Hello,

We rent camera equipment to film crews and photographers through our own counters, and our own workshops repair it. We need a motorized pan head: it sits between a tripod and the camera and turns the camera for video pans, time-lapse and panoramas. We would take 1,500 a year.

It must carry 6.8 kg, balanced to within 20 mm of the pan axis. It should turn at up to 25.7°/s, with 0.6 N m continuously and 1.0 N m briefly at a crawl. Crews pan round and round with the shutter lead plugged in, so there can be no limit to the turns. The framing must stay put when the battery is changed, and must not jump when a pan reverses. Position should be read to 0.001° or finer. People screw a head down by gripping its body, so it must survive a 4 N m wrench.

Power comes from the LP-E6 camera packs we already own (56.8 × 38.4 × 21 mm, 7.2 V, 14.4 Wh, 80 g), changed without tools. One pack should last three hours at full speed with a level camera.

It fits onto 3/8-16 and 1/4-20 tripod screws. On top it needs a 3/8-16 screw that stands at least 5.5 mm proud and can be put away with a coin. On one side it takes our tilt bracket: a 1/4-20 screw with an 8 mm pin 20 mm beside it. Shutter lead and wired remote both have 2.5 mm three-pole plugs. Moves are set from a phone up to 10 m away.

With the pack on and the top screw away, it must fit a case slot of 130 × 110 × 55 mm and weigh no more than 800 g. It works outdoors in dry, dusty places. Our technicians must be able to open it with hand tools and change drive or electronics separately.

We assume you have the usual instrument maker's workshop and suppliers: casting, sheet metal, machining, moulding, extrusion, finishing and electronics assembly.

Regards,
Equipment manager

## Design

**What turns and what stands still**

6.8 kg is 67 N. With its centre 20 mm off the axis it tips the joint with 67 × 0.02 = 1.3 N m. Three hours on 14.4 Wh leaves 4.8 W for everything.

The shutter lead settles the layout. If the body stands still and a table turns on top, the lead winds up, or its signals need slip rings. So I turn the whole body. Only a 69 mm disc, with what is fixed to it, stands still on the tripod; motor, boards, pack and jacks go round with the camera, and no wire crosses the joint.

**Holding without current**

A direct-drive stepper of 42 mm frame is about 48 mm long for 0.6 N m at standstill. That leaves 7 of the 55 mm for disc, floor and top, and it lets go when the pack comes out. A belt or spur reduction allows a smaller motor but lets go too. A worm holds by friction, and its motor can lie on its side.

I take a single-start worm, module 0.6, 12 mm pitch diameter, on a 60-tooth wheel. The tangent of its lead angle is 0.6/12 = 0.05, which locks from a friction of 0.05 × cos 20° = 0.047; grease gives 0.08 to 0.12. Two starts would double the lead and lock only from 0.094, inside the grease's range.

At the wheel's 18 mm pitch radius, 0.6 N m is 33 N. At a friction of 0.12 the worm needs 33 × 6 mm × 0.18 = 0.036 N m, about 0.039 with drag. The 1.0 N m peak needs about 0.062. A high-torque NEMA 11 stepper, 28 mm square and 31 mm long, should hold 0.09 N m at 1 A, which the supplier must confirm. Full speed is 25.7/360 × 60 × 60 = 257 rpm, where I expect about 0.058 N m, still to be tested.

**Teeth that must not part**

With fixed centres, 0.03 mm of run-out opens 2 × 0.03 × tan 20° = 0.022 mm between the flanks, or 0.07° at the camera. That is a visible jump on a long lens. So worm and motor ride on a carrier that swings on a dowel, and a spring presses it into mesh. The spring's 8.7 N acts 60 mm from the dowel and the mesh lies at 42 mm, so the teeth get 12.4 N. At 0.6 N m they push apart with 33 × tan 20° = 12.1 N, so both flanks just stay in contact. That is a margin of 2%: a spring 10% weak, which is a usual tolerance, lets them part from about 0.55 N m, so a stronger one is needed (see reversing, below). The dowel lies on the line of the worm's thrust, so thrust neither opens nor wedges the mesh.

A 4 N m wrench puts 222 N on the teeth and beats the spring. The carrier then backs 0.13 mm onto the nose of the spring's plug, far less than the tooth depth. The thrust acts 21 mm above the floor and tries to tip the carrier, so two shouldered keepers hold it down with 0.05 mm of play.

The worm is stainless, the wheel phosphor bronze. The wheel is plunge-hobbed, so its teeth wrap the worm; this needs a special hob, slightly larger than the worm. The motor isn't bolted on. Its shaft sits in the hollow worm, and two screw heads in O-rings take its torque, so its bearings and the worm's don't fight.

Two 6804 bearings carry the pan joint, 11.5 mm apart. The tipping moment loads each with 1.3/0.0115, about 115 N, against a static rating above 2 kN. A nut on the spindle preloads them by torque, so no spacer has to be matched.

Position is read by a 14-bit magnetic sensor at the worm's free end: 16,384 × 60 counts a turn, or 0.00037°.

**A box round a lying motor**

Shell, bottom plate, carrier, plug block and pop-up guide are milled from 6061-T6. A die-cast shell needs draft: 1° over the 35 mm up to the motor's top takes 0.6 mm, and the wall behind the motor is only 1.5 mm with 0.5 mm of air. Milling leaves the walls straight, and asks for inside corners that a long cutter can reach, mostly R4.5.

Disc with spindle, bearing hub, worm, nuts, keepers, plug and pop-up screw are turned. Seats that must run true are cut in one chucking. The battery bracket has hooks, ramps and insulated slits all at once, so it is moulded in PC-ABS; its hooks are formed through windows in the floor, without slides. The grip ring is compression-moulded NBR. Cover and battery contacts are flat and laser-cut, and the latch is milled acetal.

Aluminium stops radio, so the top is an acrylic cover over a window in the ceiling, with the antenna stuck under it.

The top screw has two lugs. Pressed down 0.4 mm and given a quarter turn, it springs up 6.4 mm and stands 6.5 mm above the ring. Its lugs then lie in a slot, so a tripod head can be screwed on.

Motor, bearings, springs' wire, magnet, screws, jacks and plugs are standard goods. Inside run a three-core battery harness, a four-core ribbon each for motor and encoder, and the antenna's lead. Three saddles keep the ribbons clear of the wheel as they fold.

**Closing it and opening it again**

The hub goes on the plate, then bearings, disc, nut and wheel. The carrier, with worm, sensor and its pressed-in dowel, is lowered until the dowel sits in the plate, and swung in under one keeper; the other keeper and the motor follow. The shell is filled separately, plugged in while held above the plate, and closed with three screws. Spring and plug then go in from outside: the plug is run in until it touches, then backed off a quarter turn.

For repair, pack, plug and spring come out first, then three screws from below. Motor, carrier and main board then come out separately. Battery contacts have soldered leads, and ring and cover are bonded, so those jobs take longer.

**Against the brief**

- Case slot: met, 115.1 × 95 × 49 mm with pack on and screw stowed.
- Mass: I aimed at 660 g with the pack; the pieces add up to about 710 g. Under 800 g, to be weighed.
- 6.8 kg, 20 mm off the axis: bearings ample; stiffness to be tested.
- 0.6 N m at 25.7°/s, and 1.0 N m at a crawl: covered on paper, to be tested.
- Endless turning: met with the shutter lead; a wired remote held in the hand still winds up its own lead.
- Framing while the pack is changed: not assured; to be tested, with vibration. The worm locks at greased friction, but a push of over 0.6/0.055 = 11 N on the pack already moves the carrier. The camera then gives about 0.15°, and the spring turns it back with 12.4/tan(20° + 7°) × 0.018 = 0.44 N m, the 7° being a friction of 0.12; that is far above the pan bearings' drag. What may stay behind is the play in pivot and keepers, which the next point deals with.
- No jump on reversing: missed as drawn. Above 0.6 N m the carrier backs off and the camera gives about 0.15° each way. Below that, the 0.01 mm of play in the pivot is 0.03° at the camera, and the keepers' play can add about 0.05° each way under load, 0.13° in all when the load turns round. So the controller ramps starts, stops and reversals at 50°/s² (0.87 rad/s²) at most. If the 6.8 kg lie 150 mm from the axis on average, which is my assumption, that takes 6.8 × 0.15² × 0.87 = 0.13 N m and leaves 0.47 N m for a leaning tripod and wind; a load above that can still push the carrier back during the ramp. A steady load above 0.6 N m, at a crawl, should keep the carrier on its stop while the pan reverses; to be tested at 1.0 N m. How to take up the play in pivot and keepers, with the carrier still free to swing, has to be worked out before release. At 0.6 N m the thrust tips the carrier with 33 × 21 = 693 N mm, so a spring at the far keeper, 72 mm from the foot's end, needs about 10 N. When the thrust turns round it lifts the foot instead, so the near keeper, 66 mm from the toe's end, needs a spring of about 11 N too. Their friction on two faces each, 69 and 11 mm from the dowel, would take 10 × 0.12 × 2 × 69 + 11 × 0.12 × 2 × 11 = 195 N mm of the mesh spring's 8.7 × 60 = 522. That leaves the teeth 327/42 = 7.8 N, too little for 0.6 N m, so the mesh spring must then give at least (12.1 × 42 + 195)/60 = 11.7 N plus its tolerance, and the motor's drag be worked out anew. The pivot needs a fit without play that still turns. The model still has the play.
- Reading to 0.001°: met as resolution. The sensor doesn't see the wheel's own errors; 0.01 mm of tooth pitch is 0.03°.
- 4 N m wrench: to be tested. The wheel's dowel has 0.1 mm of clearance on each side, so if the wheel's screws slip, the framing shifts about 0.9° from the middle before the dowel bears. They need 4/0.0065 = 615 N of friction; whether their clamping force gives it has to be worked out, and if not, the dowel needs a close-fitting hole in the wheel.
- Three hours: to be tested. At 0.65 A the windings take 2 × 0.65² × 2.7 = 2.3 W, leaving 2.5 W for the rest. Under steady heavy load the motor needs 1 A, 5.4 W in the windings alone, and three hours is out of reach.
- Tripod and top threads and 2.5 mm jacks: met; the top screw stands 6.5 mm proud, the last 1 mm of it a chamfer, and has a coin slot.
- Tilt bracket: thread and spacing match, with an 8.2 mm hole for the pin. They are 6.5 and 5.5 mm deep; I must still ask you how long the bracket's screw and pin are.
- Packs: size met, changed by hand. Grooves, notch and terminal pitch are my assumptions; I must measure real packs before the bracket's mould is cut.
- Phone at 10 m: to be tested.
- Dust: shielded pan bearings and a 0.5 mm gap round the disc, no seal; to be tested. With the pack out, the bracket's hook windows lead through the bay's wall to the greased worm; a cover behind the bracket, not in the model yet, must close them.
- Repair with hand tools: met for drive and boards.
- 1,500 a year: the processes suit it; not costed.

design.py (build123d, millimetres) builds the pieces and their assembly, and ends with product, the parts list, where each made piece names the folder of its shop programs. Its other words: bodies: what moves as one, the first standing still; joins: how the copies of a body hold; joints: a tree, each at 0 in the pose drawn; after: joints that move first; holds_by: the pair that keeps a setting, or hand, or load; flexible: thin and springy; stops: copies that meet at the end of a range; couples: gears, screws, belts and cables; springs: their two ends; cables: drawn only; order: each copy with the way it comes from, and how far; show: about six seconds of the product at work; comes_out: pulls right out; carries: the load of its use; yearly: how many are made in a year; spec: the ratings, loads, sizes and flows of such a product; turn: leaves its place by turning; aside: pushed off its place meanwhile; drives: what moves each axis; tools: tool points with their payload; tolerances: datums, sizes and fits that matter, by piece. Part 1 of 2:

FILE: design.py
"""Motorized camera pan head: a stepper and a sprung worm turn the housing round the disc that it stands on."""

import functools
import math

from build123d import *


# Housing
LENGTH, WIDTH, CORNER_R = 99, 95, 12
PLATE_Z, SEAM_Z, TOP_Z = 3.5, 7.5, 47.5
MID_Z = (PLATE_Z + TOP_Z) / 2
EDGE, SEAM_EDGE, LEAD_IN = 2, 0.2, 0.3  # chamfers: rims, seam, bores and spigots
WALL, CEILING_Z, POCKET_R = 2, 44.5, 4.5
IN_X, IN_Y, IN_R = LENGTH / 2 - WALL, WIDTH / 2 - WALL, CORNER_R - WALL
NOOK_X, NOOK_R = -48, 9  # the thinner wall behind the motor
PAD_Z, PAD_X, RIB_X, RIB_HALF = 21, -43, -39, 4.5  # pads behind side port and jacks
LIGHT_HOLES, LIGHT_D, LIGHT_DEEP = [(37.5, -33), (44.5, -33)], 6, 34  # lighten the corner beside the pack
PLATE_SCREWS = [(-43.5, 0), (41, -39.5), (41, 39.5)]
LIP_PLAY, LIP_W, LIP_H, LIP_Y = 0.15, 1.3, 1, 30  # lips that locate the shell

# Top: cover, boss and grip ring
COVER_X0, COVER_X1, COVER_W, COVER_R, COVER_T, COVER_PLAY = -46.5, 35, 89, 9, 1.5, 0.2
BOSS_D = 63
RING_OD, RING_ID, RING_T, RING_SUNK, RING_PLAY = 60, 34, 1.5, 0.5, 0.1
DIMPLE_D, DIMPLE_PITCH, DIMPLE_DEEP = 1.5, 2.2, 0.25
WINDOW_LEDGE, WINDOW_LEG, WINDOW_R, WINDOW_Z = 2, 38, 3, 44  # the ceiling is open round the antenna
ANTENNA, ANTENNA_AT = (15.4, 6.4, 0.2), (-31.5, -30)  # stuck under the acrylic

# Tripod threads: 3/8-16 UNC and 1/4-20 UNC
UNC38, UNC38_PITCH, UNC14, UNC14_PITCH = 9.525, 25.4 / 16, 6.35, 25.4 / 20
SIDE_Z, SIDE_PORT_DEEP = 27.5, 6.5
SIDE_PIN_Y, SIDE_PIN_D, SIDE_PIN_DEEP = -20, 8.2, 5.5
PORT_DEEP, PORT_MOUTH, BUSH_L = 11, 11, 9

# Small screws
M25, M25_PITCH, M25_CLEAR, M25_HEAD = 2.5, 0.45, 2.9, 5.6
M2, M2_PITCH, M3, M3_PITCH = 2, 0.4, 3, 0.5
M4, M4_PITCH, M4_CLEAR, M4_HEAD = 4, 0.7, 4.5, 8
LONG_SCREW, SHORT_SCREW, BUTTON_SCREW, PEG_SCREW, KEEPER_SCREW, KNOB_SCREW, SET_SCREW = 10, 6, 5, 3, 8, 6, 2.5
TAP_PAST, DRILL_PAST = 0.8, 0.8  # thread beyond a screw's tip, core hole beyond the thread
DRILL_POINT = math.tan(math.radians(20)) / 2

# Jacks
JACK_XS, JACK_Z = (-24.5, -0.5), 35.5
JACK_WELL_D, JACK_WELL_DEEP, JACK_WELL_EDGE, JACK_HOLE_D = 11, 2.5, 0.9, 4.6
JACK_PAD_Y, JACK_PAD_X = -43.8, 8
JACK_W, JACK_L, JACK_H, JACK_NOSE_D, JACK_NOSE_L, JACK_BORE = 5.2, 11.3, 5, 4.2, 1.8, 2.6  # for a 2.5 mm plug
JACK_Y = JACK_PAD_Y + 0.3
JACK_PINS, JACK_PIN_HOLE = [(-1.6, 3), (1.6, 6.5), (-1.6, 10)], 1.1  # sleeve, ring, tip

# Pop-up screw: raised, it stands 6.5 above the grip ring, for the 3/8-16 port of a tripod head
POPUP_TOP, POPUP_LIFT, POPUP_THREAD, POPUP_NECK_D = 49, 6, 8, 7.5
COIN_W, COIN_DEEP = 2, 1.8
POPUP_HOLE_D, POPUP_MOUTH = 9.7, 10.9
LUG_L, LUG_W, LUG_T, LUG_PLAY, LEDGE_Z, STOW_SEAT = 16, 9.6, 3, 0.1, 38.1, 0.4  # bayonet, with a seat that the stowed lugs click into
STOW_Z = LEDGE_Z + STOW_SEAT
POPUP_Z = STOW_Z - LUG_T
POPUP_BORE_D, POPUP_BORE_DEEP = 4.8, 8.5
GUIDE_D, GUIDE_T, GUIDE_FLOOR, GUIDE_SEAT = 28, 6, 2, 1.4  # the stowed screw can sink below the grip ring
GUIDE_Z = LEDGE_Z - GUIDE_T
GUIDE_SCREWS = [(7.5, -7.5), (-7.5, 7.5)]

# Output disc, spindle and main bearings
DISC_D, DISC_T, DISC_GAP = 69, 4.5, 0.5
LABEL_X, LABEL, LABEL_R, LABEL_DEEP = -16, (7, 21), 2, 0.5
DISH_OD, DISH_ID, DISH_DEEP = 65, 28, 2.5  # lightens the disc
MAIN_BORE, MAIN_OD, MAIN_W = 20, 32, 7  # bearing 6804
LOWER_Z, LAND_L, SHOULDER_D = 5.5, 4.5, 23
UPPER_Z = LOWER_Z + MAIN_W + LAND_L
HUB_TOP = UPPER_Z + MAIN_W
HUB_D, HUB_LAND_D, FLANGE_D, FLANGE_T, HUB_PCD = 36, 29, 48, 3.5, 42
SKIRT_BORE, SKIRT_D, SKIRT_Z, SKIRT_TOP, SKIRT_Y, FLAT_Y = 38.4, 40.4, 22, 31.2, 8, 18.1  # the hub's skirt keeps the leads off the wheel; its flat clears the carrier
# The spindle nut preloads the bearings back to back, whatever their widths: it is drawn to 3 N m to seat the inner rings, backed off, and set at 0.5 N m with thread lock
SPINDLE_PITCH, RELIEF_D, RELIEF_Z, RELIEF_L = 0.75, 18.8, 22.2, 1.5
SPINDLE_NUT_D, SPINDLE_NUT_T, SPINDLE_NUT_NOSE = 26, 3.5, 0.4
RECESS_Z = DISC_T + DISC_GAP
BEARING_PLAY = 0.02  # radial, in the ball bearings
SEAT_PRESS, JOURNAL_PRESS = 0.012, 0.006  # M7 seats in the hub, k6 journals on the worm

# Worm drive: its lead angle of 2.9 degrees locks from a friction of 0.047 up, and grease gives 0.08 to 0.12
MODULE, TEETH, WORM_D, PRESSURE, BACKLASH = 0.6, 60, 12, 20, 0.01
LEAD = math.pi * MODULE
HELIX = math.degrees(math.atan(MODULE / WORM_D))
WORM_Y, WORM_Z = (MODULE * TEETH + WORM_D) / 2, 28.5
WHEEL_OD, WHEEL_W, WHEEL_WEB, WHEEL_PCD, WHEEL_EYE, WHEEL_DISH_D = 37.5, 4.4, 2.7, 13, 6, 27
HOB_D = 12.8  # pitch diameter of the wheel's hob: a little over the worm's, so that the teeth's ends don't bear first
WHEEL_TOP = WORM_Z + WHEEL_W / 2
SPINDLE_TOP = WHEEL_TOP - WHEEL_WEB  # the wheel is screwed down on it, clear of the nut
SPIGOT_TOP = WHEEL_TOP - 0.5
DOWEL_D, DOWEL_L, DOWEL_IN = 2.5, 6, 3.5
DOWEL_DRILL, DOWEL_HOLE, DOWEL_DEEP, DOWEL_CLEAR = DOWEL_D - 0.1, DOWEL_D - 0.02, DOWEL_IN + LEAD_IN, DOWEL_D + 0.2
WORM_OD, WORM_ROOT, WORM_NECK_D, WORM_L = WORM_D + 2 * MODULE, 10.3, 9.2, 11
GROOVE_ROOT = LEAD / 2 - (WORM_D - WORM_ROOT) * math.tan(math.radians(PRESSURE))
GROOVE_PHASE = 0.25  # of a lead, so that a tooth of the wheel lies in the groove
NEAR_BORE, NEAR_OD, NEAR_W = 7, 14, 3.5  # bearing 618/7
FAR_BORE, FAR_OD, FAR_W = 8, 16, 5  # bearing 688
NEAR_X, FAR_X, WORM_END, SET_SCREW_X, WORM_BORE_DEEP = -13.5, 13, 23.3, -7.7, 18
MAGNET_D, MAGNET_T, MAGNET_SEAT = 6, 2.5, 6.1

# Motor: NEMA 11 of the high-torque kind (as Moons' MS11HS1P4100)
# It rides on its own shaft in the worm, so that its bearings can't fight the worm's; two screw heads in O-rings take its torque
MOTOR_X, MOTOR_S, MOTOR_L, MOTOR_CAP, MOTOR_CORNER = -16.5, 28, 31, 7, 2.5
MOTOR_PITCH, MOTOR_TAP, PILOT_D, PILOT_H = 23, 3.5, 22, 2
SHAFT_D, SHAFT_L, SHAFT_FLAT, SHAFT_FLAT_L = 5, 20, 4.5, 15
PEG_D, PEG_H, PEG_CORD, PEG_SEAT, PEG_DEEP = 4.5, 2.5, 1, 6.25, 2.5
OUTLET_X, OUTLET_Z, LEAD_D = -42.5, 21, 1

# Carrier: its own sizes are measured from the worm's axis, the places of pivot, keepers and plug from the pan axis
SOLE = SEAM_Z - WORM_Z
FOOT_X, FOOT_INNER_X, FOOT_TOP = -45, -23.5, -15.5
WALL_X0, WALL_X1, WALL_HALF = MOTOR_X + 0.3, -12.5, 15.5  # the wall in front of the motor
BAR_HALF, BAR_LOW, CARRIER_END, SADDLE_R = 5.5, -16.5, 25.5, 3.5
NEAR_HALF, CHEEK_HALF, CHEEK_H, CHEEK_R, COLLAR_HALF = 7.8, 9.5, 9, 1.6, 10.5
SHOE_X, TOE_X0, TOE_X1, TOE_Y, TOE_T, THRUST_BORE = 17, 21, 31, -7.4, 2.5, 12
NUT_D, NUT_PITCH, NUT_L, NUT_NOSE, NUT_BORE, NUT_SLOT = 17, 1, 7, 1.2, 13.5, 2
NUT_TAP = CARRIER_END - FAR_X - FAR_W
PILOT_SEAT, PILOT_FLOOR = PILOT_D + 0.4, MOTOR_X + PILOT_H + 0.25  # clear of the motor's pilot, which it catches in a fall
PIVOT = (-42, MODULE * TEETH / 2)  # on the line of the worm's thrust, which so neither opens nor wedges the mesh
PIVOT_HOLE, PIVOT_IN, PIVOT_DEEP, PIVOT_DRILLED, SWING_IN = DOWEL_D + 0.01, 2, 2.1, 2.7, 3
# Two keepers hold the greased carrier down and leave it free to swing: one on the flush screw in the plate's corner, one on a screw above the disc
KEEPERS = [(-35, 27, PLATE_Z), (27.3, 12.7, RECESS_Z)]
KEEPER_D, KEEPER_HEAD, KEEPER_H, KEEPER_PLAY, KEEPER_SLOT, KEEPER_ROOM = 7, 11, 5, 0.05, 1.5, 1
PLUG_X, PLUG_Z, PLUG_D, PLUG_PITCH, PLUG_HOLE = 18, 16, 6, 0.75, 6.4
BLOCK_Z, BLOCK_W, EAR_X, EAR_Z, EAR_SCREW = 7.7, 10, 0.5, 10.2, (4.75, 41)  # the block that the plug screws into
PLUG_L, PLUG_NOSE_D, PLUG_SUNK, PLUG_SLOT = 10, 3, 0.3, 1
BACK_STOP = PLUG_PITCH / 4  # the plug is run in until its nose touches the carrier, and backed off a quarter turn
SEAT_D, SEAT_DEEP = 5, 2.5
SEAT_Y, PLUG_Y = WORM_Y + BAR_HALF - SEAT_DEEP, WIDTH / 2 - PLUG_SUNK
PLUG_BACK_OFF, PLUG_OUT = 0.75 * 360, 17 * 360  # turned back as far as the carrier can follow, and right out
MESH_SWING = round(math.degrees((BACK_STOP + PLUG_BACK_OFF / 360 * PLUG_PITCH) / (PLUG_X - PIVOT[0])), 2)

# Battery bay: x on the bracket is y on the head, and z is the height above the bay's wall
PACK_L, PACK_W, PACK_T, PACK_R = 56.8, 38.4, 21, 9
BAY_X, BAY_Y0, BAY_Y1, BAY_WALL, BAY_R = 36.5, -27.8, 31, 3, 1.5  # BAY_R, in the plate's corners
CUT_X, CUT_R, CHANNEL = 43.5, 6, 38.7  # the corner that the pack slides past
BRACKET_Y0, BRACKET_Y1, BRACKET_BACK, BRACKET_FRONT, BRACKET_EDGE, BRACKET_WALL = -27.4, 29.4, 0.4, 12.5, 0.5, 2
FLOOR_LOW, FLOOR_TOP, DRAFT = 6, 8, 0.6
PACK_Y = BRACKET_Y0 + BRACKET_WALL + 0.2
HOOK_YS, HOOK_L, HOOK_LOW, HOOK_T, HOOK_OUT, HOOK_WINDOW = (-10, 22.5), 8, 10.2, 1.6, 1.1, 2.6  # the first hooks catch the pack before it meets the bolt
HOOK_RAMP, FLOOR_RAMP = (2.5, 1), (2.1, 1.2)  # length and rise of the lead-ins under the hooks and on the floor's end
BRACKET_SCREWS, BRACKET_BOSS_D, BRACKET_SUNK = (-11, 15), 6.6, 1.1
TERMINAL_ZS = [-12.5 + 3.5 * k for k in range(4)]  # minus, thermistor, data, plus
BLADE_ZS = [TERMINAL_ZS[k] for k in (0, 1, 3)]  # the data terminal stays open
BLADE_Y, BLADE_W, BLADE_T, BLADE_OUT, BLADE_TAIL = -20, 6, 1, 3.5, 4
BARB, BLADE_SHOULDER, BLADE_EYE, JAW_T, JAW_ROOT = 0.15, 8, 1.2, 0.4, 0.4
BAY_WINDOWS = [((-20, 18.5), (10, 16)), ((2, 27), (17, 26))]  # for the leads, and to lighten the wall

# Battery latch
OVAL_X, OVAL_L, OVAL_H, OVAL_EDGE, KNOB_X = 22, 15, 7.5, 0.8, 26.5
LATCH_T, LATCH_TRAVEL, LATCH_PLAY, LATCH_R, BOLT_ROOT_R = 9, 2.6, 0.15, 3.2, 1.6
LATCH_RIB_X, LATCH_STOP_X, LATCH_Y0, LATCH_Y1, LEDGE_Y = 1.5, 8, 37, 44.5, 37.5
BOLT_Y, BOLT_W, BOLT_TIP, BOLT_RAMP, LATCH_WEB = 24.5, 5, 46.3, (2.2, 3.5), 3.2
FENCE_Y, FENCE_TOP = 35.3, 28  # the fence on the plug block that guides the latch's tail
LATCH_SPRING_Y, LATCH_BORE_D, LATCH_BORE_DEEP = 39.7, 3.8, 9
BAY_IN_X, LIP_Z, LATCH_TOP = BAY_X - BAY_WALL, MID_Z + CHANNEL / 2, MID_Z + LATCH_T / 2 + LATCH_PLAY

# Springs: outside diameter, wire, active coils, fitted length, FREE length
POPUP_SPRING = (4.5, 0.5, 9, POPUP_Z + POPUP_BORE_DEEP - GUIDE_Z - GUIDE_SEAT, 18.5)
MESH_SPRING = (4.6, 0.6, 9, PLUG_Y - PLUG_L - SEAT_Y, 14.6)
LATCH_SPRING = (3.5, 0.4, 12, LATCH_TRAVEL + LATCH_BORE_DEEP, 16)

# Boards and plugs
BOARD_T, BOARD_HOLE, POST_D = 1.6, 2.7, 6
BOARD_FACE = JACK_Z + JACK_H / 2  # the parts hang from it
BOARD_Z = BOARD_FACE + BOARD_T
BOARD_X0, BOARD_X1, BOARD_Y1, BOARD_R = -38.5, 32, 3.5, 1.5
BITE_R, BITE_Y = 15, -1  # clears the pop-up boss while the jacks slide into their holes
BOARD_SCREWS = [(-19, 0), (19, 0), (-12.5, -31)]
SENSOR_Y0, SENSOR_Y1, SENSOR_HALF = -18, 7, 14.5
RADIO_AT, RADIO_PLUG = (19.5, -30.1), (13.5, -35, 35.2)  # the radio module, and the antenna's socket on it
PLUG_GRIP = 0.04  # the plugs hold by friction
PH_PITCH, PH_DEEP, PH_H, PH_PLUG_H, PH_HOLE = 2, 4.5, 6, 8, 0.75  # JST PH
SH_PITCH, SH_W, SH_DEEP, SH_H, SH_PLUG_OUT = 1, 6, 2.9, 4.25, 2  # JST SH, four ways
MOTOR_SOCKET, BATTERY_SOCKET, ENCODER_SOCKET, SENSOR_SOCKET = (-31, -1), (26, -17.5), (1.5, -21.5), (-15, -7)
SADDLES, SADDLE_BASE, SADDLE_WINDOW, SADDLE_Z = [(-32, -12, 0), (21, -24, 0), (2, -34, 90)], 10, (5, 6.5), 12.5  # x, y and turn; they keep the ribbons in their lanes

UP = (Align.CENTER, Align.CENTER, Align.MIN)
DOWN = (Align.CENTER, Align.CENTER, Align.MAX)
WHEEL_SCREWS = [(WHEEL_PCD / 2 * math.cos(math.radians(a)), WHEEL_PCD / 2 * math.sin(math.radians(a))) for a in (60, 180, 300)]
HUB_SCREWS = [(HUB_PCD / 2 * math.cos(math.radians(a)), HUB_PCD / 2 * math.sin(math.radians(a))) for a in (45, 135, 225, 315)]
MOTOR_SCREWS = [(a * MOTOR_PITCH / 2, b * MOTOR_PITCH / 2) for a, b in ((1, 1), (-1, 1), (-1, -1), (1, -1))]
PEGS = MOTOR_SCREWS[:2]  # on the side away from the wheel
SENSOR_SCREWS = [(0, MOTOR_PITCH / 2), (0, -MOTOR_PITCH / 2)]
PLATE_TAP = PLATE_Z + LONG_SCREW + TAP_PAST - SEAM_Z
GUIDE_TAP = LONG_SCREW + TAP_PAST - GUIDE_T
EAR_TAP = BLOCK_Z + SHORT_SCREW + TAP_PAST - EAR_Z
BOARD_TAP = BUTTON_SCREW + TAP_PAST - BOARD_T
SPINDLE_TAP = LONG_SCREW + TAP_PAST - WHEEL_WEB


def rounded(*corners):
    """An outline through corners (x, y, radius)."""
    with BuildSketch(mode=Mode.PRIVATE) as outline:
        with BuildLine():
            Polyline(*[c[:2] for c in corners], close=True)
        make_face()
        for x, y, radius in corners:
            if radius:
                fillet(outline.vertices().sort_by_distance((x, y, 0))[0], radius)
    return outline.sketch


def between(x0, x1, y0, y1, radius=0):
    """A rectangle by its sides."""
    return rounded((x0, y0, radius), (x1, y0, radius), (x1, y1, radius), (x0, y1, radius))


def teardrop(a, big, b, small):
    """Two circles and their common tangents."""
    way = math.atan2(b[1] - a[1], b[0] - a[0])
    spread = math.acos((big - small) / math.dist(a, b))
    on = lambda c, r, t: (c[0] + r * math.cos(way + t), c[1] + r * math.sin(way + t))
    with BuildSketch(mode=Mode.PRIVATE) as drop:
        with BuildLine():
            ThreePointArc(on(a, big, spread), on(a, big, math.pi), on(a, big, -spread))
            Line(on(a, big, -spread), on(b, small, -spread))
            ThreePointArc(on(b, small, -spread), on(b, small, 0), on(b, small, spread))
            Line(on(b, small, spread), on(a, big, spread))
        make_face()
    return drop.sketch


def turned(*points):
    """A solid turned about z from its half section (diameter, z)."""
    with BuildPart(mode=Mode.PRIVATE) as solid:
        with BuildSketch(Plane.XZ):
            with BuildLine():
                Polyline(*[(d / 2, z) for d, z in points], close=True)
            make_face()
        revolve(axis=Axis.Z)
    return solid.part


def drilled(d, deep):
    """A blind hole down from z = 0, with the point of a 140 degree drill."""
    return turned((0, 0), (d, 0), (d, -deep), (0, -deep - d * DRILL_POINT))


def tapped(d, pitch, deep, core=DRILL_PAST):
    """A blind tapped hole down from z = 0, with the core hole and its drill point."""
    drill = d - pitch
    return turned((0, 0), (d, 0), (d, -deep), (drill, -deep), (drill, -deep - core), (0, -deep - core - drill * DRILL_POINT))


def reamed(d, drill, deep):
    """A blind reamed hole down from z = 0, with a lead-in, and the drilled hole beyond it."""
    return turned((0, 0), (d + 2 * LEAD_IN, 0), (d, -LEAD_IN), (d, -deep), (drill, -deep), (drill, -deep - DRILL_PAST), (0, -deep - DRILL_PAST - drill * DRILL_POINT))


def sunk(d, deep, edge):
    """A flat-bottomed bore down from z = 0, with a chamfer at its mouth."""
    return turned((0, 0), (d + 2 * edge, 0), (d, -edge), (d, -deep), (0, -deep))


def facing(origin, way):
    """A plane at origin that looks along way; on upright faces its y is up."""
    return Plane(origin, x_dir=(-way[1], way[0], 0) if not way[2] else (1, 0, 0), z_dir=way)


def cut_back_outline():
    half_l, half_w = LENGTH / 2, WIDTH / 2
    return rounded((-half_l, -half_w, CORNER_R), (half_l, -half_w, CORNER_R), (half_l, 0, 0), (CUT_X, 0, 0), (CUT_X, half_w, CUT_R), (-half_l, half_w, CORNER_R))


def cavity_outline(padded):
    """The room in the shell, below or beside the pads."""
    if padded:
        front = [(-IN_X, JACK_PAD_Y, IN_R), (JACK_PAD_X, JACK_PAD_Y, POCKET_R), (JACK_PAD_X + POCKET_R, -IN_Y, POCKET_R)]
    else:
        front = [(-IN_X, -IN_Y, IN_R)]
    pad_end = SIDE_PIN_Y - SIDE_PIN_D / 2 - 1.5
    left = [(PAD_X, -RIB_HALF - POCKET_R, POCKET_R), (PAD_X, pad_end, 2), (-IN_X, pad_end - POCKET_R, POCKET_R)] if padded else [(-IN_X, -RIB_HALF, POCKET_R)]
    return rounded(*front, (BAY_IN_X, -IN_Y, POCKET_R), (BAY_IN_X, LEDGE_Y, POCKET_R), (LATCH_RIB_X, LEDGE_Y, 1), (LATCH_RIB_X, IN_Y, POCKET_R), (NOOK_X, IN_Y, NOOK_R),
                   (NOOK_X, RIB_HALF, POCKET_R), (RIB_X, RIB_HALF, 2), (RIB_X, -RIB_HALF, 2), *left)


def recess_outline():
    with BuildSketch(mode=Mode.PRIVATE) as recess:
        add(between(COVER_X0, COVER_X1, -COVER_W / 2, COVER_W / 2, COVER_R))
        Circle(BOSS_D / 2, mode=Mode.SUBTRACT)
    return recess.sketch


def window_outline():
    x, y = COVER_X0 + WINDOW_LEDGE, WINDOW_LEDGE - COVER_W / 2
    return rounded((x, y, COVER_R - WINDOW_LEDGE), (x + WINDOW_LEG, y, WINDOW_R), (x, y + WINDOW_LEG, WINDOW_R))


def groove_outline():
    with BuildSketch(mode=Mode.PRIVATE) as groove:
        Circle(RING_OD / 2 + RING_PLAY)
        Circle(RING_ID / 2 - RING_PLAY, mode=Mode.SUBTRACT)
    return groove.sketch


def posts_outline():
    with BuildSketch(mode=Mode.PRIVATE) as posts:
        for post in BOARD_SCREWS[:2]:
            add(teardrop((0, 0), GUIDE_D / 2, post, POST_D / 2))
        with Locations(BOARD_SCREWS[2]):
            Circle(POST_D / 2)
    return posts.sketch


def latch_pocket_outline():
    return between(LATCH_STOP_X, BAY_IN_X, LEDGE_Y - 2 * POCKET_R, LATCH_Y1, LATCH_R)


def ear_step_outline():
    return between(LATCH_RIB_X - 2 * POCKET_R, PLUG_X, LEDGE_Y - POCKET_R, LATCH_Y1, LATCH_R)


def lug_slot_outline(turn=0):
    with BuildSketch(mode=Mode.PRIVATE) as slot:
        SlotOverall(LUG_L + 2 * LUG_PLAY, LUG_W + 2 * LUG_PLAY, rotation=turn)
    return slot.sketch


def bay_windows_outline():
    """In the head's y and z. The way for the latch's bolt is open downward."""
    with BuildSketch(mode=Mode.PRIVATE) as windows:
        for at, size in BAY_WINDOWS:
            with Locations(at):
                RectangleRounded(*size, LATCH_R)
        add(between(BOLT_Y - BOLT_W / 2 - LATCH_PLAY, BOLT_Y + BOLT_W / 2 + LATCH_PLAY + BOLT_ROOT_R, 0, LATCH_TOP + LATCH_R, LATCH_R))
    return windows.sketch


@functools.cache
def make_shell():
    left, front, back = facing((-LENGTH / 2, 0, 0), (-1, 0, 0)), facing((0, -WIDTH / 2, 0), (0, -1, 0)), facing((0, WIDTH / 2, 0), (0, 1, 0))
    bay = facing((BAY_X, 0, 0), (1, 0, 0))
    with BuildPart() as shell:
        extrude(Plane.XY.offset(SEAM_Z) * cut_back_outline(), amount=LIP_Z - SEAM_Z)
        chamfer(shell.edges().group_by(Axis.Z)[0], SEAM_EDGE)
        with BuildSketch(Plane.XY.offset(LIP_Z)):
            RectangleRounded(LENGTH, WIDTH, CORNER_R)
        extrude(amount=TOP_Z - LIP_Z)
        chamfer(shell.edges().group_by(Axis.Z)[-1], EDGE)
        extrude(between(BAY_X, LENGTH, BAY_Y0, BAY_Y1), amount=TOP_Z, mode=Mode.SUBTRACT)

        # top: recess for the cover, groove for the grip ring
        extrude(Plane.XY.offset(TOP_Z) * recess_outline(), amount=-COVER_T, mode=Mode.SUBTRACT)
        extrude(Plane.XY.offset(TOP_Z) * groove_outline(), amount=-RING_SUNK, mode=Mode.SUBTRACT)

        # cavity, with the latch's pocket, the board's posts and the pop-up boss
        extrude(cavity_outline(False), amount=PAD_Z, mode=Mode.SUBTRACT)
        extrude(cavity_outline(True), amount=CEILING_Z, mode=Mode.SUBTRACT)
        extrude(latch_pocket_outline(), amount=LATCH_TOP, mode=Mode.SUBTRACT)
        extrude(ear_step_outline(), amount=EAR_Z, mode=Mode.SUBTRACT)
        extrude(Plane.XY.offset(BOARD_Z) * posts_outline(), amount=CEILING_Z - BOARD_Z, dir=(0, 0, 1))
        with Locations((0, 0, LEDGE_Z)):
            Cylinder(GUIDE_D / 2, BOARD_Z - LEDGE_Z, align=UP)
        extrude(Plane.XY.offset(LEDGE_Z) * lug_slot_outline(), amount=STOW_SEAT + POPUP_LIFT, mode=Mode.SUBTRACT)
        extrude(Plane.XY.offset(LEDGE_Z) * lug_slot_outline(90), amount=STOW_SEAT, mode=Mode.SUBTRACT)
        with Locations((0, 0, TOP_Z)):
            CounterSinkHole(POPUP_HOLE_D / 2, POPUP_MOUTH / 2, TOP_Z - LEDGE_Z, 90)
        extrude(Plane.XY.offset(WINDOW_Z) * window_outline(), amount=TOP_Z - WINDOW_Z, mode=Mode.SUBTRACT)
        for spots, z, deep in ((PLATE_SCREWS, SEAM_Z, PLATE_TAP), ([EAR_SCREW], EAR_Z, EAR_TAP), (GUIDE_SCREWS, LEDGE_Z, GUIDE_TAP), (BOARD_SCREWS, BOARD_Z, BOARD_TAP)):
            with Locations(*[Location((x, y, z), (180, 0, 0)) for x, y in spots]):
                add(tapped(M25, M25_PITCH, deep), mode=Mode.SUBTRACT)
        with Locations(*[Location((x, y, SEAM_Z), (180, 0, 0)) for x, y in LIGHT_HOLES]):
            add(drilled(LIGHT_D, LIGHT_DEEP), mode=Mode.SUBTRACT)

        # jack side
        with Locations(*[front * Pos(x, JACK_Z) for x in JACK_XS]):
            add(sunk(JACK_WELL_D, JACK_WELL_DEEP, JACK_WELL_EDGE), mode=Mode.SUBTRACT)
            Hole(JACK_HOLE_D / 2, WIDTH / 2 + JACK_PAD_Y)

        # side port, 1/4-20 UNC, and the hole for the tilt bracket's pin
        with Locations(left * Pos(0, SIDE_Z)):
            add(tapped(UNC14, UNC14_PITCH, SIDE_PORT_DEEP, 1.6 * UNC14_PITCH), mode=Mode.SUBTRACT)
        with Locations(left * Pos(-SIDE_PIN_Y, SIDE_Z)):
            CounterSinkHole(SIDE_PIN_D / 2, SIDE_PIN_D / 2 + SEAM_EDGE, SIDE_PIN_DEEP, 90)

        # latch side: the knob's oval and the hole for the preload plug
        with BuildSketch(back):
            with Locations((-OVAL_X, MID_Z)):
                SlotOverall(OVAL_L, OVAL_H)
        extrude(amount=LATCH_Y1 - WIDTH / 2 - 1, mode=Mode.SUBTRACT)
        chamfer(shell.faces().sort_by(Axis.Y)[-1].inner_wires()[0].edges(), OVAL_EDGE)
        with Locations(back * Pos(-PLUG_X, PLUG_Z)):
            Hole(PLUG_HOLE / 2, WIDTH / 2 - LATCH_Y1)

        # the wall behind the battery bracket
        with BuildSketch(bay):
            add(bay_windows_outline())
            with Locations(*[(y, MID_Z) for y in BRACKET_SCREWS]):
                Circle(M25 / 2)
        extrude(amount=-BAY_WALL, mode=Mode.SUBTRACT)
    return shell.part


def lip_outline():
    with BuildSketch(mode=Mode.PRIVATE) as lips:
        RectangleRounded(2 * (IN_X - LIP_PLAY), 2 * (IN_Y - LIP_PLAY), IN_R - LIP_PLAY)
        RectangleRounded(2 * (IN_X - LIP_PLAY - LIP_W), 2 * (IN_Y - LIP_PLAY - LIP_W), IN_R - LIP_PLAY - LIP_W, mode=Mode.SUBTRACT)
        add(rounded((-LENGTH, -LIP_Y, 0), (BAY_IN_X - POCKET_R, -LIP_Y, 0), (BAY_IN_X - POCKET_R, -WIDTH, 0), (LENGTH, -WIDTH, 0), (LENGTH, WIDTH, 0),
                    (LATCH_RIB_X - POCKET_R, WIDTH, 0), (LATCH_RIB_X - POCKET_R, LIP_Y, 0), (-LENGTH, LIP_Y, 0)), mode=Mode.SUBTRACT)
        add(between(BAY_IN_X - LIP_PLAY - LIP_W, BAY_IN_X - LIP_PLAY, -LIP_Y / 2, LIP_Y / 2))
    return lips.sketch


def make_bottom_plate():
    under = facing((0, 0, PLATE_Z), (0, 0, -1))
    with BuildPart() as plate:
        with BuildSketch(Plane.XY.offset(PLATE_Z)):
            RectangleRounded(LENGTH, WIDTH, CORNER_R)
        extrude(amount=SEAM_Z - PLATE_Z)
        chamfer(plate.edges().group_by(Axis.Z)[0], EDGE)
        with BuildSketch(Plane.XY.offset(SEAM_Z)):  # the corner under the pack's way in
            add(between(CUT_X - CUT_R, LENGTH, BAY_Y1 - 1, WIDTH))
            add(cut_back_outline(), mode=Mode.SUBTRACT)
        extrude(amount=MID_Z - CHANNEL / 2 - SEAM_Z, mode=Mode.SUBTRACT)
        extrude(between(BAY_X, LENGTH, BAY_Y0, BAY_Y1, BAY_R), amount=SEAM_Z, mode=Mode.SUBTRACT)
        extrude(Plane.XY.offset(SEAM_Z) * lip_outline(), amount=LIP_H, dir=(0, 0, 1))
        with Locations(under):
            Hole(DISC_D / 2 + DISC_GAP, RECESS_Z - PLATE_Z)
            Hole(HUB_D / 2)  # pilot for the bearing hub
        with Locations(*[Location((x, y, PLATE_Z), (180, 0, 0)) for x, y in PLATE_SCREWS], *[Location((x, y, RECESS_Z), (180, 0, 0)) for x, y in HUB_SCREWS]):
            CounterSinkHole(M25_CLEAR / 2, M25_HEAD / 2, SEAM_Z - PLATE_Z, 90)
        with Locations(*[Location(seat, (180, 0, 0)) for seat in KEEPERS]):
            CounterSinkHole(M4_CLEAR / 2, M4_HEAD / 2, SEAM_Z - PLATE_Z, 90)
        with Locations((*PIVOT, SEAM_Z)):  # blind hole for the carrier's pivot
            add(sunk(PIVOT_HOLE, PIVOT_DEEP, LEAD_IN), mode=Mode.SUBTRACT)
            Hole(DOWEL_DRILL / 2, PIVOT_DRILLED)
    return plate.part


def make_top_cover():
    with BuildPart() as cover:
        with BuildSketch():
            add(between(COVER_X0 + COVER_PLAY, COVER_X1 - COVER_PLAY, COVER_PLAY - COVER_W / 2, COVER_W / 2 - COVER_PLAY, COVER_R - COVER_PLAY))
            Circle(BOSS_D / 2 + COVER_PLAY, mode=Mode.SUBTRACT)
        extrude(amount=COVER_T)
    return cover.part


def dimples():
    steps = [(k + 0.5) * DIMPLE_PITCH for k in range(-14, 14)]
    return [(x, y) for x in steps for y in steps if RING_ID / 2 + 1 < math.hypot(x, y) < RING_OD / 2 - 1]


def make_grip_ring():
    with BuildPart() as ring:
        with BuildSketch():
            Circle(RING_OD / 2)
            Circle(RING_ID / 2, mode=Mode.SUBTRACT)
        extrude(amount=RING_T)
        with Locations(*[(x, y, RING_T) for x, y in dimples()]):
            Hole(DIMPLE_D / 2, DIMPLE_DEEP)
    return ring.part


def make_popup_screw():
    """3/8-16 UNC. Its lugs lie in their seat under the boss when it is stowed, and in the boss's slot when it is up."""
    top = POPUP_TOP - POPUP_Z
    thread, edge = top - POPUP_THREAD, (UNC38 - POPUP_NECK_D) / 2
    with BuildPart() as screw:
        with BuildSketch():
            SlotOverall(LUG_L, LUG_W, rotation=90)
        extrude(amount=LUG_T)
        add(turned((0, LUG_T), (POPUP_NECK_D, LUG_T), (POPUP_NECK_D, thread), (UNC38, thread), (UNC38, top - edge), (POPUP_NECK_D, top), (0, top)))
        Cylinder(POPUP_BORE_D / 2, POPUP_BORE_DEEP, align=UP, mode=Mode.SUBTRACT)
        with Locations((0, 0, top)):
            Box(COIN_W, LUG_L, COIN_DEEP, align=DOWN, mode=Mode.SUBTRACT)
    return screw.part


def make_popup_guide():
    """Closes the boss from below, seats the spring and stops the lugs after a quarter turn.."""
    long, wide = LUG_L + 2 * LUG_PLAY, LUG_W + LUG_PLAY
    with BuildPart() as guide:
        Cylinder(GUIDE_D / 2, GUIDE_T, align=UP)
        with BuildSketch(Plane.XY.offset(GUIDE_FLOOR)):
            Circle(long / 2)
            with Locations((long / 2, -long / 2), (-long / 2, long / 2)):
                Rectangle(long, long, mode=Mode.SUBTRACT)
            SlotOverall(long, wide)
            SlotOverall(long, wide, rotation=90)
        extrude(amount=GUIDE_T, mode=Mode.SUBTRACT)
        with Locations((0, 0, GUIDE_FLOOR)):
            Hole(POPUP_BORE_D / 2, GUIDE_FLOOR - GUIDE_SEAT)
        with Locations(*[Location((x, y, 0), (180, 0, 0)) for x, y in GUIDE_SCREWS]):
            CounterSinkHole(M25_CLEAR / 2, M25_HEAD / 2, GUIDE_T, 90)
    return guide.part


def disc_section():
    c, thread = LEAD_IN, RELIEF_Z + RELIEF_L
    return [(0, 0), (DISC_D - 2 * EDGE, 0), (DISC_D, EDGE), (DISC_D, DISC_T), (SHOULDER_D, DISC_T), (SHOULDER_D, LOWER_Z), (MAIN_BORE, LOWER_Z),
            (MAIN_BORE, RELIEF_Z), (RELIEF_D, RELIEF_Z), (RELIEF_D, thread), (MAIN_BORE, thread), (MAIN_BORE, SPINDLE_TOP - 2 * c), (MAIN_BORE - 4 * c, SPINDLE_TOP),
            (WHEEL_EYE, SPINDLE_TOP), (WHEEL_EYE, SPIGOT_TOP - c), (WHEEL_EYE - 2 * c, SPIGOT_TOP), (0, SPIGOT_TOP)]


def make_output_disc():
    """Disc and spindle in one, with the 3/8-16 UNC port, M20 x 0.75 for the nut, and the wheel's spigot."""
    with BuildPart() as disc:
        add(turned(*disc_section()))
        with Locations(Rot(180, 0, 0)):
            add(tapped(UNC38, UNC38_PITCH, PORT_DEEP, 1.6 * UNC38_PITCH), mode=Mode.SUBTRACT)
            CounterSinkHole(UNC38 / 2, PORT_MOUTH / 2, 1, 90)
        with BuildSketch():
            with Locations((LABEL_X, 0)):
                RectangleRounded(*LABEL, LABEL_R)
        extrude(amount=LABEL_DEEP, mode=Mode.SUBTRACT)
        with BuildSketch(Plane.XY.offset(DISC_T)):
            Circle(DISH_OD / 2)
            Circle(DISH_ID / 2, mode=Mode.SUBTRACT)
        extrude(amount=-DISH_DEEP, mode=Mode.SUBTRACT)
        with Locations(*[(x, y, SPINDLE_TOP) for x, y in WHEEL_SCREWS]):
            add(tapped(M25, M25_PITCH, SPINDLE_TAP), mode=Mode.SUBTRACT)
        with Locations((WHEEL_PCD / 2, 0, SPINDLE_TOP)):
            add(reamed(DOWEL_HOLE, DOWEL_DRILL, DOWEL_DEEP), mode=Mode.SUBTRACT)
    return disc.part


def hub_section():
    low, land, c = LOWER_Z - 0.3, LOWER_Z + MAIN_W, LEAD_IN
    spigot, seat = HUB_D - 0.02, MAIN_OD - SEAT_PRESS
    outside = [(spigot - 2 * c, low), (spigot, low + c), (spigot, SEAM_Z), (FLANGE_D, SEAM_Z), (FLANGE_D, SEAM_Z + FLANGE_T), (HUB_D, SEAM_Z + FLANGE_T), (HUB_D, SKIRT_Z), (SKIRT_D, SKIRT_Z), (SKIRT_D, SKIRT_TOP)]
    inside = [(seat + 2 * c, low), (seat, low + c), (seat, land), (HUB_LAND_D, land), (HUB_LAND_D, UPPER_Z), (seat, UPPER_Z), (seat, HUB_TOP - c), (seat + 2 * c, HUB_TOP), (SKIRT_BORE, HUB_TOP), (SKIRT_BORE, SKIRT_TOP)]
    return outside, inside


def skirt_gap_outline():
    """Where the skirt and its foot are cut away for worm and motor."""
    with BuildSketch(mode=Mode.PRIVATE) as gap:
        add(between(-FLANGE_D, FLANGE_D, SKIRT_Y, FLANGE_D))
        Circle(HUB_D / 2, mode=Mode.SUBTRACT)
    return gap.sketch


def make_bearing_hub():
    outside, inside = hub_section()
    with BuildPart() as hub:
        add(turned(*outside, *reversed(inside)))
        extrude(Plane.XY.offset(SKIRT_Z) * skirt_gap_outline(), amount=SKIRT_TOP - SKIRT_Z, dir=(0, 0, 1), mode=Mode.SUBTRACT)
        extrude(between(-FLANGE_D, FLANGE_D, FLAT_Y, FLANGE_D), amount=SKIRT_Z, mode=Mode.SUBTRACT)
        with Locations(*[(x, y, SEAM_Z + FLANGE_T) for x, y in HUB_SCREWS]):
            Hole(M25 / 2, FLANGE_T)
    return hub.part


def spindle_nut_section():
    return [(SHOULDER_D, 0), (SHOULDER_D, SPINDLE_NUT_NOSE), (SPINDLE_NUT_D, SPINDLE_NUT_NOSE), (SPINDLE_NUT_D, SPINDLE_NUT_T)]


def make_spindle_nut():
    """M20 x 0.75; its nose bears on the upper bearing's inner ring alone."""
    with BuildPart() as nut:
        add(turned((MAIN_BORE, 0), *spindle_nut_section(), (MAIN_BORE, SPINDLE_NUT_T)))
        with Locations((0, 0, SPINDLE_NUT_T)):
            Box(NUT_SLOT, 2 * SPINDLE_NUT_D, NUT_SLOT / 2, align=DOWN, mode=Mode.SUBTRACT)
    return nut.part


def throat(off):
    """How much further out than in the wheel's middle plane the hob cuts, so far off that plane."""
    return HOB_D / 2 - math.sqrt((HOB_D / 2) ** 2 - off ** 2)


def wheel_teeth(off):
    """The involute outline so far off the wheel's middle plane, with a tooth on +x."""
    pitch_r, alpha, shift = MODULE * TEETH / 2, math.radians(PRESSURE), throat(off)
    base_r, root_r, tip_r = pitch_r * math.cos(alpha), pitch_r - 1.25 * MODULE + shift, WHEEL_OD / 2
    flank = (root_r, (root_r + tip_r) / 2, tip_r)
    involute = lambda angle: math.tan(angle) - angle
    half = lambda r: (LEAD / 2 - BACKLASH + 2 * shift * math.tan(alpha)) / (2 * pitch_r) + involute(alpha) - involute(math.acos(base_r / r))
    at = lambda r, angle: (r * math.cos(angle), r * math.sin(angle))
    step, twist = 2 * math.pi / TEETH, off * math.tan(math.radians(HELIX)) / pitch_r
    with BuildSketch(mode=Mode.PRIVATE) as outline:
        with BuildLine():
            for mid in (k * step + twist for k in range(TEETH)):
                ThreePointArc(*[at(r, mid - half(r)) for r in flank])
                ThreePointArc(at(tip_r, mid - half(tip_r)), at(tip_r, mid), at(tip_r, mid + half(tip_r)))
                ThreePointArc(*[at(r, mid + half(r)) for r in reversed(flank)])
                ThreePointArc(at(root_r, mid + half(root_r)), at(root_r, mid + step / 2), at(root_r, mid + step - half(root_r)))
        make_face()
    return outline.sketch


def make_worm_wheel():
    """Origin in its middle plane. Right-hand teeth whose roots and flanks wrap the worm.
    The screws' friction carries the drive's torque, and the dowel a hand's."""
    top = WHEEL_W / 2
    with BuildPart() as wheel:
        loft([Pos(0, 0, off) * wheel_teeth(off) for off in (-top, 0, top)])
        with Locations(Location((0, 0, -top), (180, 0, 0))):
            Hole(WHEEL_DISH_D / 2, WHEEL_W - WHEEL_WEB)
        with Locations(Location((0, 0, top - WHEEL_WEB), (180, 0, 0))):
            add(sunk(WHEEL_EYE, WHEEL_WEB, LEAD_IN), mode=Mode.SUBTRACT)
        with Locations(*[(x, y, top) for x, y in WHEEL_SCREWS]):
            CounterSinkHole(M25_CLEAR / 2, M25_HEAD / 2, WHEEL_WEB, 90)
        with Locations((WHEEL_PCD / 2, 0, top)):
            Hole(DOWEL_CLEAR / 2, WHEEL_WEB)
    return wheel.part


def worm_section():
    c, run, far_end, near, far, tail = LEAD_IN, 1.2, FAR_X + FAR_W, NEAR_BORE + JOURNAL_PRESS, FAR_BORE + JOURNAL_PRESS, FAR_BORE - 0.1
    return [(near - 2 * c, NEAR_X), (near, NEAR_X + c), (near, NEAR_X + NEAR_W), (WORM_NECK_D, NEAR_X + NEAR_W), (WORM_NECK_D, -WORM_L / 2), (WORM_OD, run - WORM_L / 2),
            (WORM_OD, WORM_L / 2 - run), (WORM_NECK_D, WORM_L / 2), (WORM_NECK_D, FAR_X), (far, FAR_X), (far, far_end + c), (tail, far_end + 2 * c), (tail, WORM_END)]


def make_worm():
    """Single start, right hand; its axis is z, and the mesh lies at z = 0 toward -y."""
    mouth = GROOVE_ROOT + (WORM_OD + 0.4 - WORM_ROOT) * math.tan(math.radians(PRESSURE))
    with BuildPart() as groove:
        with BuildLine():
            Helix(LEAD, LEAD, WORM_D / 2)
        with BuildSketch(Plane.XZ):
            with BuildLine():
                Polyline((WORM_ROOT / 2, -GROOVE_ROOT / 2), (WORM_OD / 2 + 0.2, -mouth / 2), (WORM_OD / 2 + 0.2, mouth / 2), (WORM_ROOT / 2, GROOVE_ROOT / 2), close=True)
            make_face()
        sweep(is_frenet=True)
    with BuildPart() as worm:
        add(turned((0, NEAR_X), *worm_section(), (0, WORM_END)))
        for k in range(-4, 3):
            add(Pos(0, 0, (k + GROOVE_PHASE) * LEAD) * groove.part, mode=Mode.SUBTRACT)
        with Locations(Location((0, 0, NEAR_X), (180, 0, 0))):
            add(reamed(SHAFT_D, SHAFT_D - 0.2, WORM_BORE_DEEP), mode=Mode.SUBTRACT)
        with Locations((0, 0, WORM_END)):
            Hole(MAGNET_SEAT / 2, MAGNET_T)
        with Locations(Location((0, 0, SET_SCREW_X), (0, -90, 0))):
            Cylinder(M2 / 2, WORM_OD, align=UP, mode=Mode.SUBTRACT)
    return worm.part


def carrier_layers():
    """Outlines in x and z, each with the y that it runs from and to."""
    near_end, tower, toe = NEAR_X + NEAR_W, MOTOR_S / 2, SOLE + TOE_T
    near_cheek = lambda side: [(WALL_X1, side * CHEEK_H, CHEEK_R), (near_end, side * CHEEK_H, 0)]
    foot = [(WALL_X0, FOOT_TOP, 0), (FOOT_X, FOOT_TOP, 0), (FOOT_X, SOLE, 0), (WALL_X1, SOLE, 0)]
    wall = [(WALL_X1, WALL_HALF, 0), (WALL_X0, WALL_HALF, 0)]
    spine = rounded(*wall, *foot, (WALL_X1, BAR_LOW, SADDLE_R), (SHOE_X, BAR_LOW, SADDLE_R), (SHOE_X, SOLE, 0), (TOE_X1, SOLE, 0), (TOE_X1, toe, 0), (CARRIER_END, toe, SADDLE_R), (CARRIER_END, tower, 0),
                    (FAR_X, tower, 0), (FAR_X, -CHEEK_H, SADDLE_R), (near_end, -CHEEK_H, SADDLE_R), *reversed(near_cheek(1)))
    return [(spine, -BAR_HALF, BAR_HALF), (rounded(*wall, *foot), 0, COLLAR_HALF), (between(WALL_X0, WALL_X1, SOLE, WALL_HALF), 0, WALL_HALF),
            (rounded(*wall, *foot, *near_cheek(-1), *reversed(near_cheek(1))), 0, CHEEK_HALF), (between(PILOT_FLOOR, near_end, -CHEEK_H, CHEEK_H), -NEAR_HALF, 0),
            (between(FAR_X, CARRIER_END, -CHEEK_H, CHEEK_H), -CHEEK_HALF, CHEEK_HALF), (between(FAR_X + FAR_W, CARRIER_END, -CHEEK_H, CHEEK_H), -COLLAR_HALF, COLLAR_HALF),
            (between(FOOT_X, FOOT_INNER_X, SOLE, FOOT_TOP), -CHEEK_HALF, 0), (between(TOE_X0, TOE_X1, SOLE, toe), TOE_Y, 0)]

def make_carrier():
    """Carries worm, motor and encoder; it swings on a dowel, and the mesh spring keeps it pressed home. Origin on the worm's axis at the mesh."""
    near_end, toe = NEAR_X + NEAR_W, SOLE + TOE_T
    with BuildPart() as carrier:
        for outline, y0, y1 in carrier_layers():
            extrude(Plane.XZ.offset(-y0) * outline, amount=y1 - y0, dir=(0, 1, 0))
        with Locations(facing((WALL_X0, 0, 0), (-1, 0, 0))):
            CounterBoreHole(THRUST_BORE / 2, PILOT_SEAT / 2, PILOT_FLOOR - WALL_X0, near_end - WALL_X0)
        with Locations(*[facing((WALL_X0, y, z), (-1, 0, 0)) for z, y in PEGS]):
            add(sunk(PEG_SEAT, PEG_DEEP, LEAD_IN), mode=Mode.SUBTRACT)
        with Locations(Plane.YZ.offset(near_end)):
            Hole(NEAR_OD / 2, NEAR_W)  # its floor takes the worm's thrust
        with Locations(Plane.YZ.offset(CARRIER_END)):
            CounterBoreHole(FAR_OD / 2, NUT_D / 2, NUT_TAP, CARRIER_END - FAR_X + SADDLE_R)
            with Locations(*SENSOR_SCREWS):
                add(tapped(M25, M25_PITCH, BOARD_TAP), mode=Mode.SUBTRACT)
        with Locations(facing((PLUG_X, BAR_HALF, PLUG_Z - WORM_Z), (0, 1, 0))):
            Hole(SEAT_D / 2, SEAT_DEEP)
        with Locations((PIVOT[0], PIVOT[1] - WORM_Y, FOOT_TOP)):
            CounterSinkHole(DOWEL_HOLE / 2, DOWEL_HOLE / 2 + LEAD_IN, FOOT_TOP - SOLE, 90)
        with Locations((KEEPERS[0][0], KEEPERS[0][1] - WORM_Y, FOOT_TOP)):
            CounterBoreHole((KEEPER_D + KEEPER_ROOM) / 2, (KEEPER_HEAD + KEEPER_ROOM) / 2, FOOT_TOP - toe, FOOT_TOP - SOLE)
    return carrier.part


def keeper_section():
    c, head = LEAD_IN, TOE_T + KEEPER_PLAY
    return [(KEEPER_D - 2 * c, 0), (KEEPER_D, c), (KEEPER_D, head), (KEEPER_HEAD - 2 * c, head), (KEEPER_HEAD, head + c), (KEEPER_HEAD, KEEPER_H)]


def make_carrier_keeper():
    """A shouldered M4 nut: its shank is drawn tight to the plate, and its head stands just clear above the carrier."""
    with BuildPart() as keeper:
        add(turned((M4, 0), *keeper_section(), (M4, KEEPER_H)))
        with Locations((0, 0, KEEPER_H)):
            Box(KEEPER_SLOT, 2 * KEEPER_HEAD, KEEPER_SLOT / 2, align=DOWN, mode=Mode.SUBTRACT)
    return keeper.part


def nut_section():
    nose = FAR_OD - 0.3
    return [(nose, 0), (nose, NUT_NOSE - 0.3), (NUT_D, NUT_NOSE + 0.35), (NUT_D, NUT_L - 0.65), (nose, NUT_L)]


def make_bearing_ring():
    """M17 x 1; sets the worm's bearings against the carrier's shoulder, with no end play."""
    with BuildPart() as ring:
        add(turned((NUT_BORE, 0), *nut_section(), (NUT_BORE, NUT_L)))
        with Locations((0, 0, NUT_L)):
            Box(NUT_SLOT, 2 * NUT_D, NUT_SLOT / 2, align=DOWN, mode=Mode.SUBTRACT)
    return ring.part


def make_plug_block():
    """The preload plug's nut. It backs on the shell's wall."""
    left, right, top = PLUG_X - BLOCK_W / 2, PLUG_X + BLOCK_W / 2, MID_Z - LATCH_T / 2 - LATCH_PLAY
    side = rounded((EAR_X, BLOCK_Z, 0), (right, BLOCK_Z, 0), (right, FENCE_TOP, 0.5), (left, FENCE_TOP, 0.5), (left, EAR_Z, CHEEK_R), (EAR_X, EAR_Z, 0))
    with BuildPart() as block:
        extrude(Plane.XZ.offset(-LATCH_Y1) * side, amount=LATCH_Y1 - FENCE_Y, dir=(0, -1, 0))
        extrude(Plane.XY.offset(top) * between(left, right, LATCH_Y0 - LATCH_PLAY, LATCH_Y1), amount=FENCE_TOP - top, mode=Mode.SUBTRACT)
        with Locations(facing((PLUG_X, LATCH_Y1, PLUG_Z), (0, 1, 0))):
            Hole(PLUG_D / 2, LATCH_Y1 - FENCE_Y)
        with Locations(Location((*EAR_SCREW, BLOCK_Z), (180, 0, 0))):
            CounterSinkHole(M25_CLEAR / 2, M25_HEAD / 2, EAR_Z - BLOCK_Z, 90)
    return block.part


def plug_section():
    tip, c = SEAT_Y + BACK_STOP - PLUG_Y, 0.5
    return [(PLUG_NOSE_D - 2 * LEAD_IN, tip), (PLUG_NOSE_D, tip + LEAD_IN), (PLUG_NOSE_D, -PLUG_L), (PLUG_D - 2 * c, -PLUG_L), (PLUG_D, c - PLUG_L), (PLUG_D, -c), (PLUG_D - 2 * c, 0)]


def make_preload_plug():
    """M6 x 0.75; seats the mesh spring. Its nose is the carrier's back stop, which keeps the teeth in mesh under a wrench of the hand."""
    with BuildPart() as plug:
        add(turned((0, plug_section()[0][1]), *plug_section(), (0, 0)))
        Box(2 * PLUG_D, PLUG_SLOT, PLUG_SLOT, align=DOWN, mode=Mode.SUBTRACT)
    return plug.part


def coil(outer, wire, coils, fitted, free):
    with BuildPart() as spring:
        Cylinder(outer / 2, fitted, align=UP)
        Hole(outer / 2 - wire)
    return spring.part


def make_popup_spring():
    return coil(*POPUP_SPRING)


def make_mesh_spring():
    return coil(*MESH_SPRING)


def make_latch_spring():
    return coil(*LATCH_SPRING)


def drafted(x0, x1, y0, y1, z0, z1, lean, radius=0, blend=0):
    """A block from z0 to z1 whose sides lean in by the angle lean, with the edges of its narrow end blended."""
    less = abs(z1 - z0) * math.tan(math.radians(lean))
    with BuildPart(mode=Mode.PRIVATE) as block:
        loft([Pos(0, 0, z0) * between(x0, x1, y0, y1, radius), Pos(0, 0, z1) * between(x0 + less, x1 - less, y0 + less, y1 - less, radius)], ruled=True)
        if blend:
            fillet(block.faces().sort_by_distance(((x0 + x1) / 2, (y0 + y1) / 2, z1 if lean > 0 else z0))[0].edges(), blend)
    return block.part


def bracket_back():
    """The hollow behind the bracket's floor."""
    return drafted(BRACKET_Y0 + BRACKET_WALL, BRACKET_Y1 - BRACKET_WALL + 0.3, -CHANNEL / 2 - 0.45, CHANNEL / 2 + 0.45, 0, FLOOR_LOW, 1, 1, 0.4)


def hook_pins():
    """What the core takes out under the hooks, with the ramp that leads the pack under each."""
    pins, (run, rise) = [], HOOK_RAMP
    for y in HOOK_YS:
        start, end, top = y + HOOK_L / 2 - run, y + HOOK_L / 2 + 0.6, HOOK_LOW + rise
        with BuildPart(mode=Mode.PRIVATE) as pin:
            add(drafted(y - HOOK_L / 2 - 0.6, end, CHANNEL / 2 - HOOK_WINDOW, CHANNEL / 2 + 0.35, FLOOR_LOW - 0.5, top, 3))
            above = rounded((y - HOOK_L, HOOK_LOW, 0), (start, HOOK_LOW, 0), (start + run, top, 0), (y - HOOK_L, top, 0))
            extrude(Plane.XZ * above, amount=CHANNEL, both=True, mode=Mode.SUBTRACT)
        pins += [pin.part, mirror(pin.part, Plane.XZ, mode=Mode.PRIVATE)]
    return pins


def head_seats():
    """Countersinks that keep the screws' heads well under the pack."""
    seat = turned((0, 0), (M25_HEAD + 0.2, 0), (M25_HEAD, -BRACKET_SUNK), (M25_CLEAR, -BRACKET_SUNK - (M25_HEAD - M25_CLEAR) / 2), (0, -BRACKET_SUNK - (M25_HEAD - M25_CLEAR) / 2))
    return [Pos(y, 0, FLOOR_TOP) * seat for y in BRACKET_SCREWS]


@functools.cache
def make_battery_bracket():
    half, c = (TOP_Z - PLATE_Z) / 2, BRACKET_EDGE
    parting, front = BRACKET_BACK + c, BRACKET_FRONT - c
    lean = (front - parting) * math.tan(math.radians(DRAFT))
    rim = lambda z, less: Pos(0, 0, z) * between(BRACKET_Y0 + less, BRACKET_Y1 - less, less - half, half - less, 2 * c - less * 0.8)
    hole_y, hole_z = BOLT_W / 2 + LATCH_PLAY, LATCH_T / 2 + LATCH_PLAY
    with BuildPart() as bracket:
        loft([rim(BRACKET_BACK, c), rim(parting, 0), rim(front, lean), rim(BRACKET_FRONT, lean + c)], ruled=True)
        add(drafted(PACK_Y, LENGTH, -CHANNEL / 2, CHANNEL / 2, FLOOR_TOP, BRACKET_FRONT, -DRAFT, 0.5, 0.4), mode=Mode.SUBTRACT)
        mouth = rounded((BRACKET_Y1 - FLOOR_RAMP[0], FLOOR_TOP, 0), (BRACKET_Y1, FLOOR_TOP - FLOOR_RAMP[1], 0), (BRACKET_Y1, FLOOR_TOP, 0))
        extrude(Plane.XZ * mouth, amount=CHANNEL / 2 - c, both=True, mode=Mode.SUBTRACT)
        add(bracket_back(), mode=Mode.SUBTRACT)
        for y in HOOK_YS:  # hooks for the pack's side grooves
            hook = drafted(y - HOOK_L / 2, y + HOOK_L / 2, CHANNEL / 2 - HOOK_OUT, CHANNEL / 2 + 1, HOOK_LOW, HOOK_LOW + HOOK_T, 3)
            add([hook, mirror(hook, Plane.XZ, mode=Mode.PRIVATE)])
        add(hook_pins(), mode=Mode.SUBTRACT)

        # feet against rocking, screw bosses, the latch's sleeve and slits for the contacts
        for y in BRACKET_SCREWS:
            foot = drafted(y - HOOK_L / 2, y + HOOK_L / 2, CHANNEL / 2 + c, half - 1.5 * c, parting, 0, 2)
            add([foot, mirror(foot, Plane.XZ, mode=Mode.PRIVATE)])
        with Locations(*[(y, 0) for y in BRACKET_SCREWS]):
            Cone(BRACKET_BOSS_D / 2, BRACKET_BOSS_D / 2 + 0.1, FLOOR_LOW, align=UP)
        add(drafted(BOLT_Y - hole_y - 1.6, BOLT_Y + hole_y + 1.2, -hole_z - 1.6, hole_z + 1.6, FLOOR_LOW, parting, 1))
        add(drafted(BOLT_Y - hole_y, BOLT_Y + hole_y, -hole_z, hole_z, FLOOR_TOP, 0, -DRAFT), mode=Mode.SUBTRACT)
        add(head_seats(), mode=Mode.SUBTRACT)
        with Locations(*[(y, 0) for y in BRACKET_SCREWS]):
            Hole(M25_CLEAR / 2)
        with Locations(*[(BLADE_Y, z, FLOOR_LOW) for z in BLADE_ZS]):
            Box(BLADE_W, BLADE_T, FLOOR_TOP - FLOOR_LOW, align=UP, mode=Mode.SUBTRACT)
    return bracket.part


def blade_outline():
    """Its shoulder lies on y = 0 and its tip points to +y; a barb on each edge bites into the bracket's slit."""
    floor, barb, neck, tip = FLOOR_TOP - FLOOR_LOW, BLADE_W / 2 + BARB, BLADE_W / 2 - BARB, BLADE_W / 2 - 0.3
    side = [(BLADE_SHOULDER / 2, -BLADE_TAIL, 1), (BLADE_SHOULDER / 2, 0, 0), (neck, 0, 0), (neck, floor / 2, 0), (barb, floor / 2, 0), (barb, floor * 0.7, 0), (tip, floor + 0.6, 0), (tip, floor + BLADE_OUT, 1.5)]
    return side + [(-x, y, r) for x, y, r in reversed(side)]


def make_battery_contact():
    with BuildPart() as blade:
        with BuildSketch():
            add(rounded(*blade_outline()))
            with Locations((0, -BLADE_TAIL / 2)):
                Circle(BLADE_EYE / 2, mode=Mode.SUBTRACT)
        extrude(amount=BLADE_T)
    return blade.part
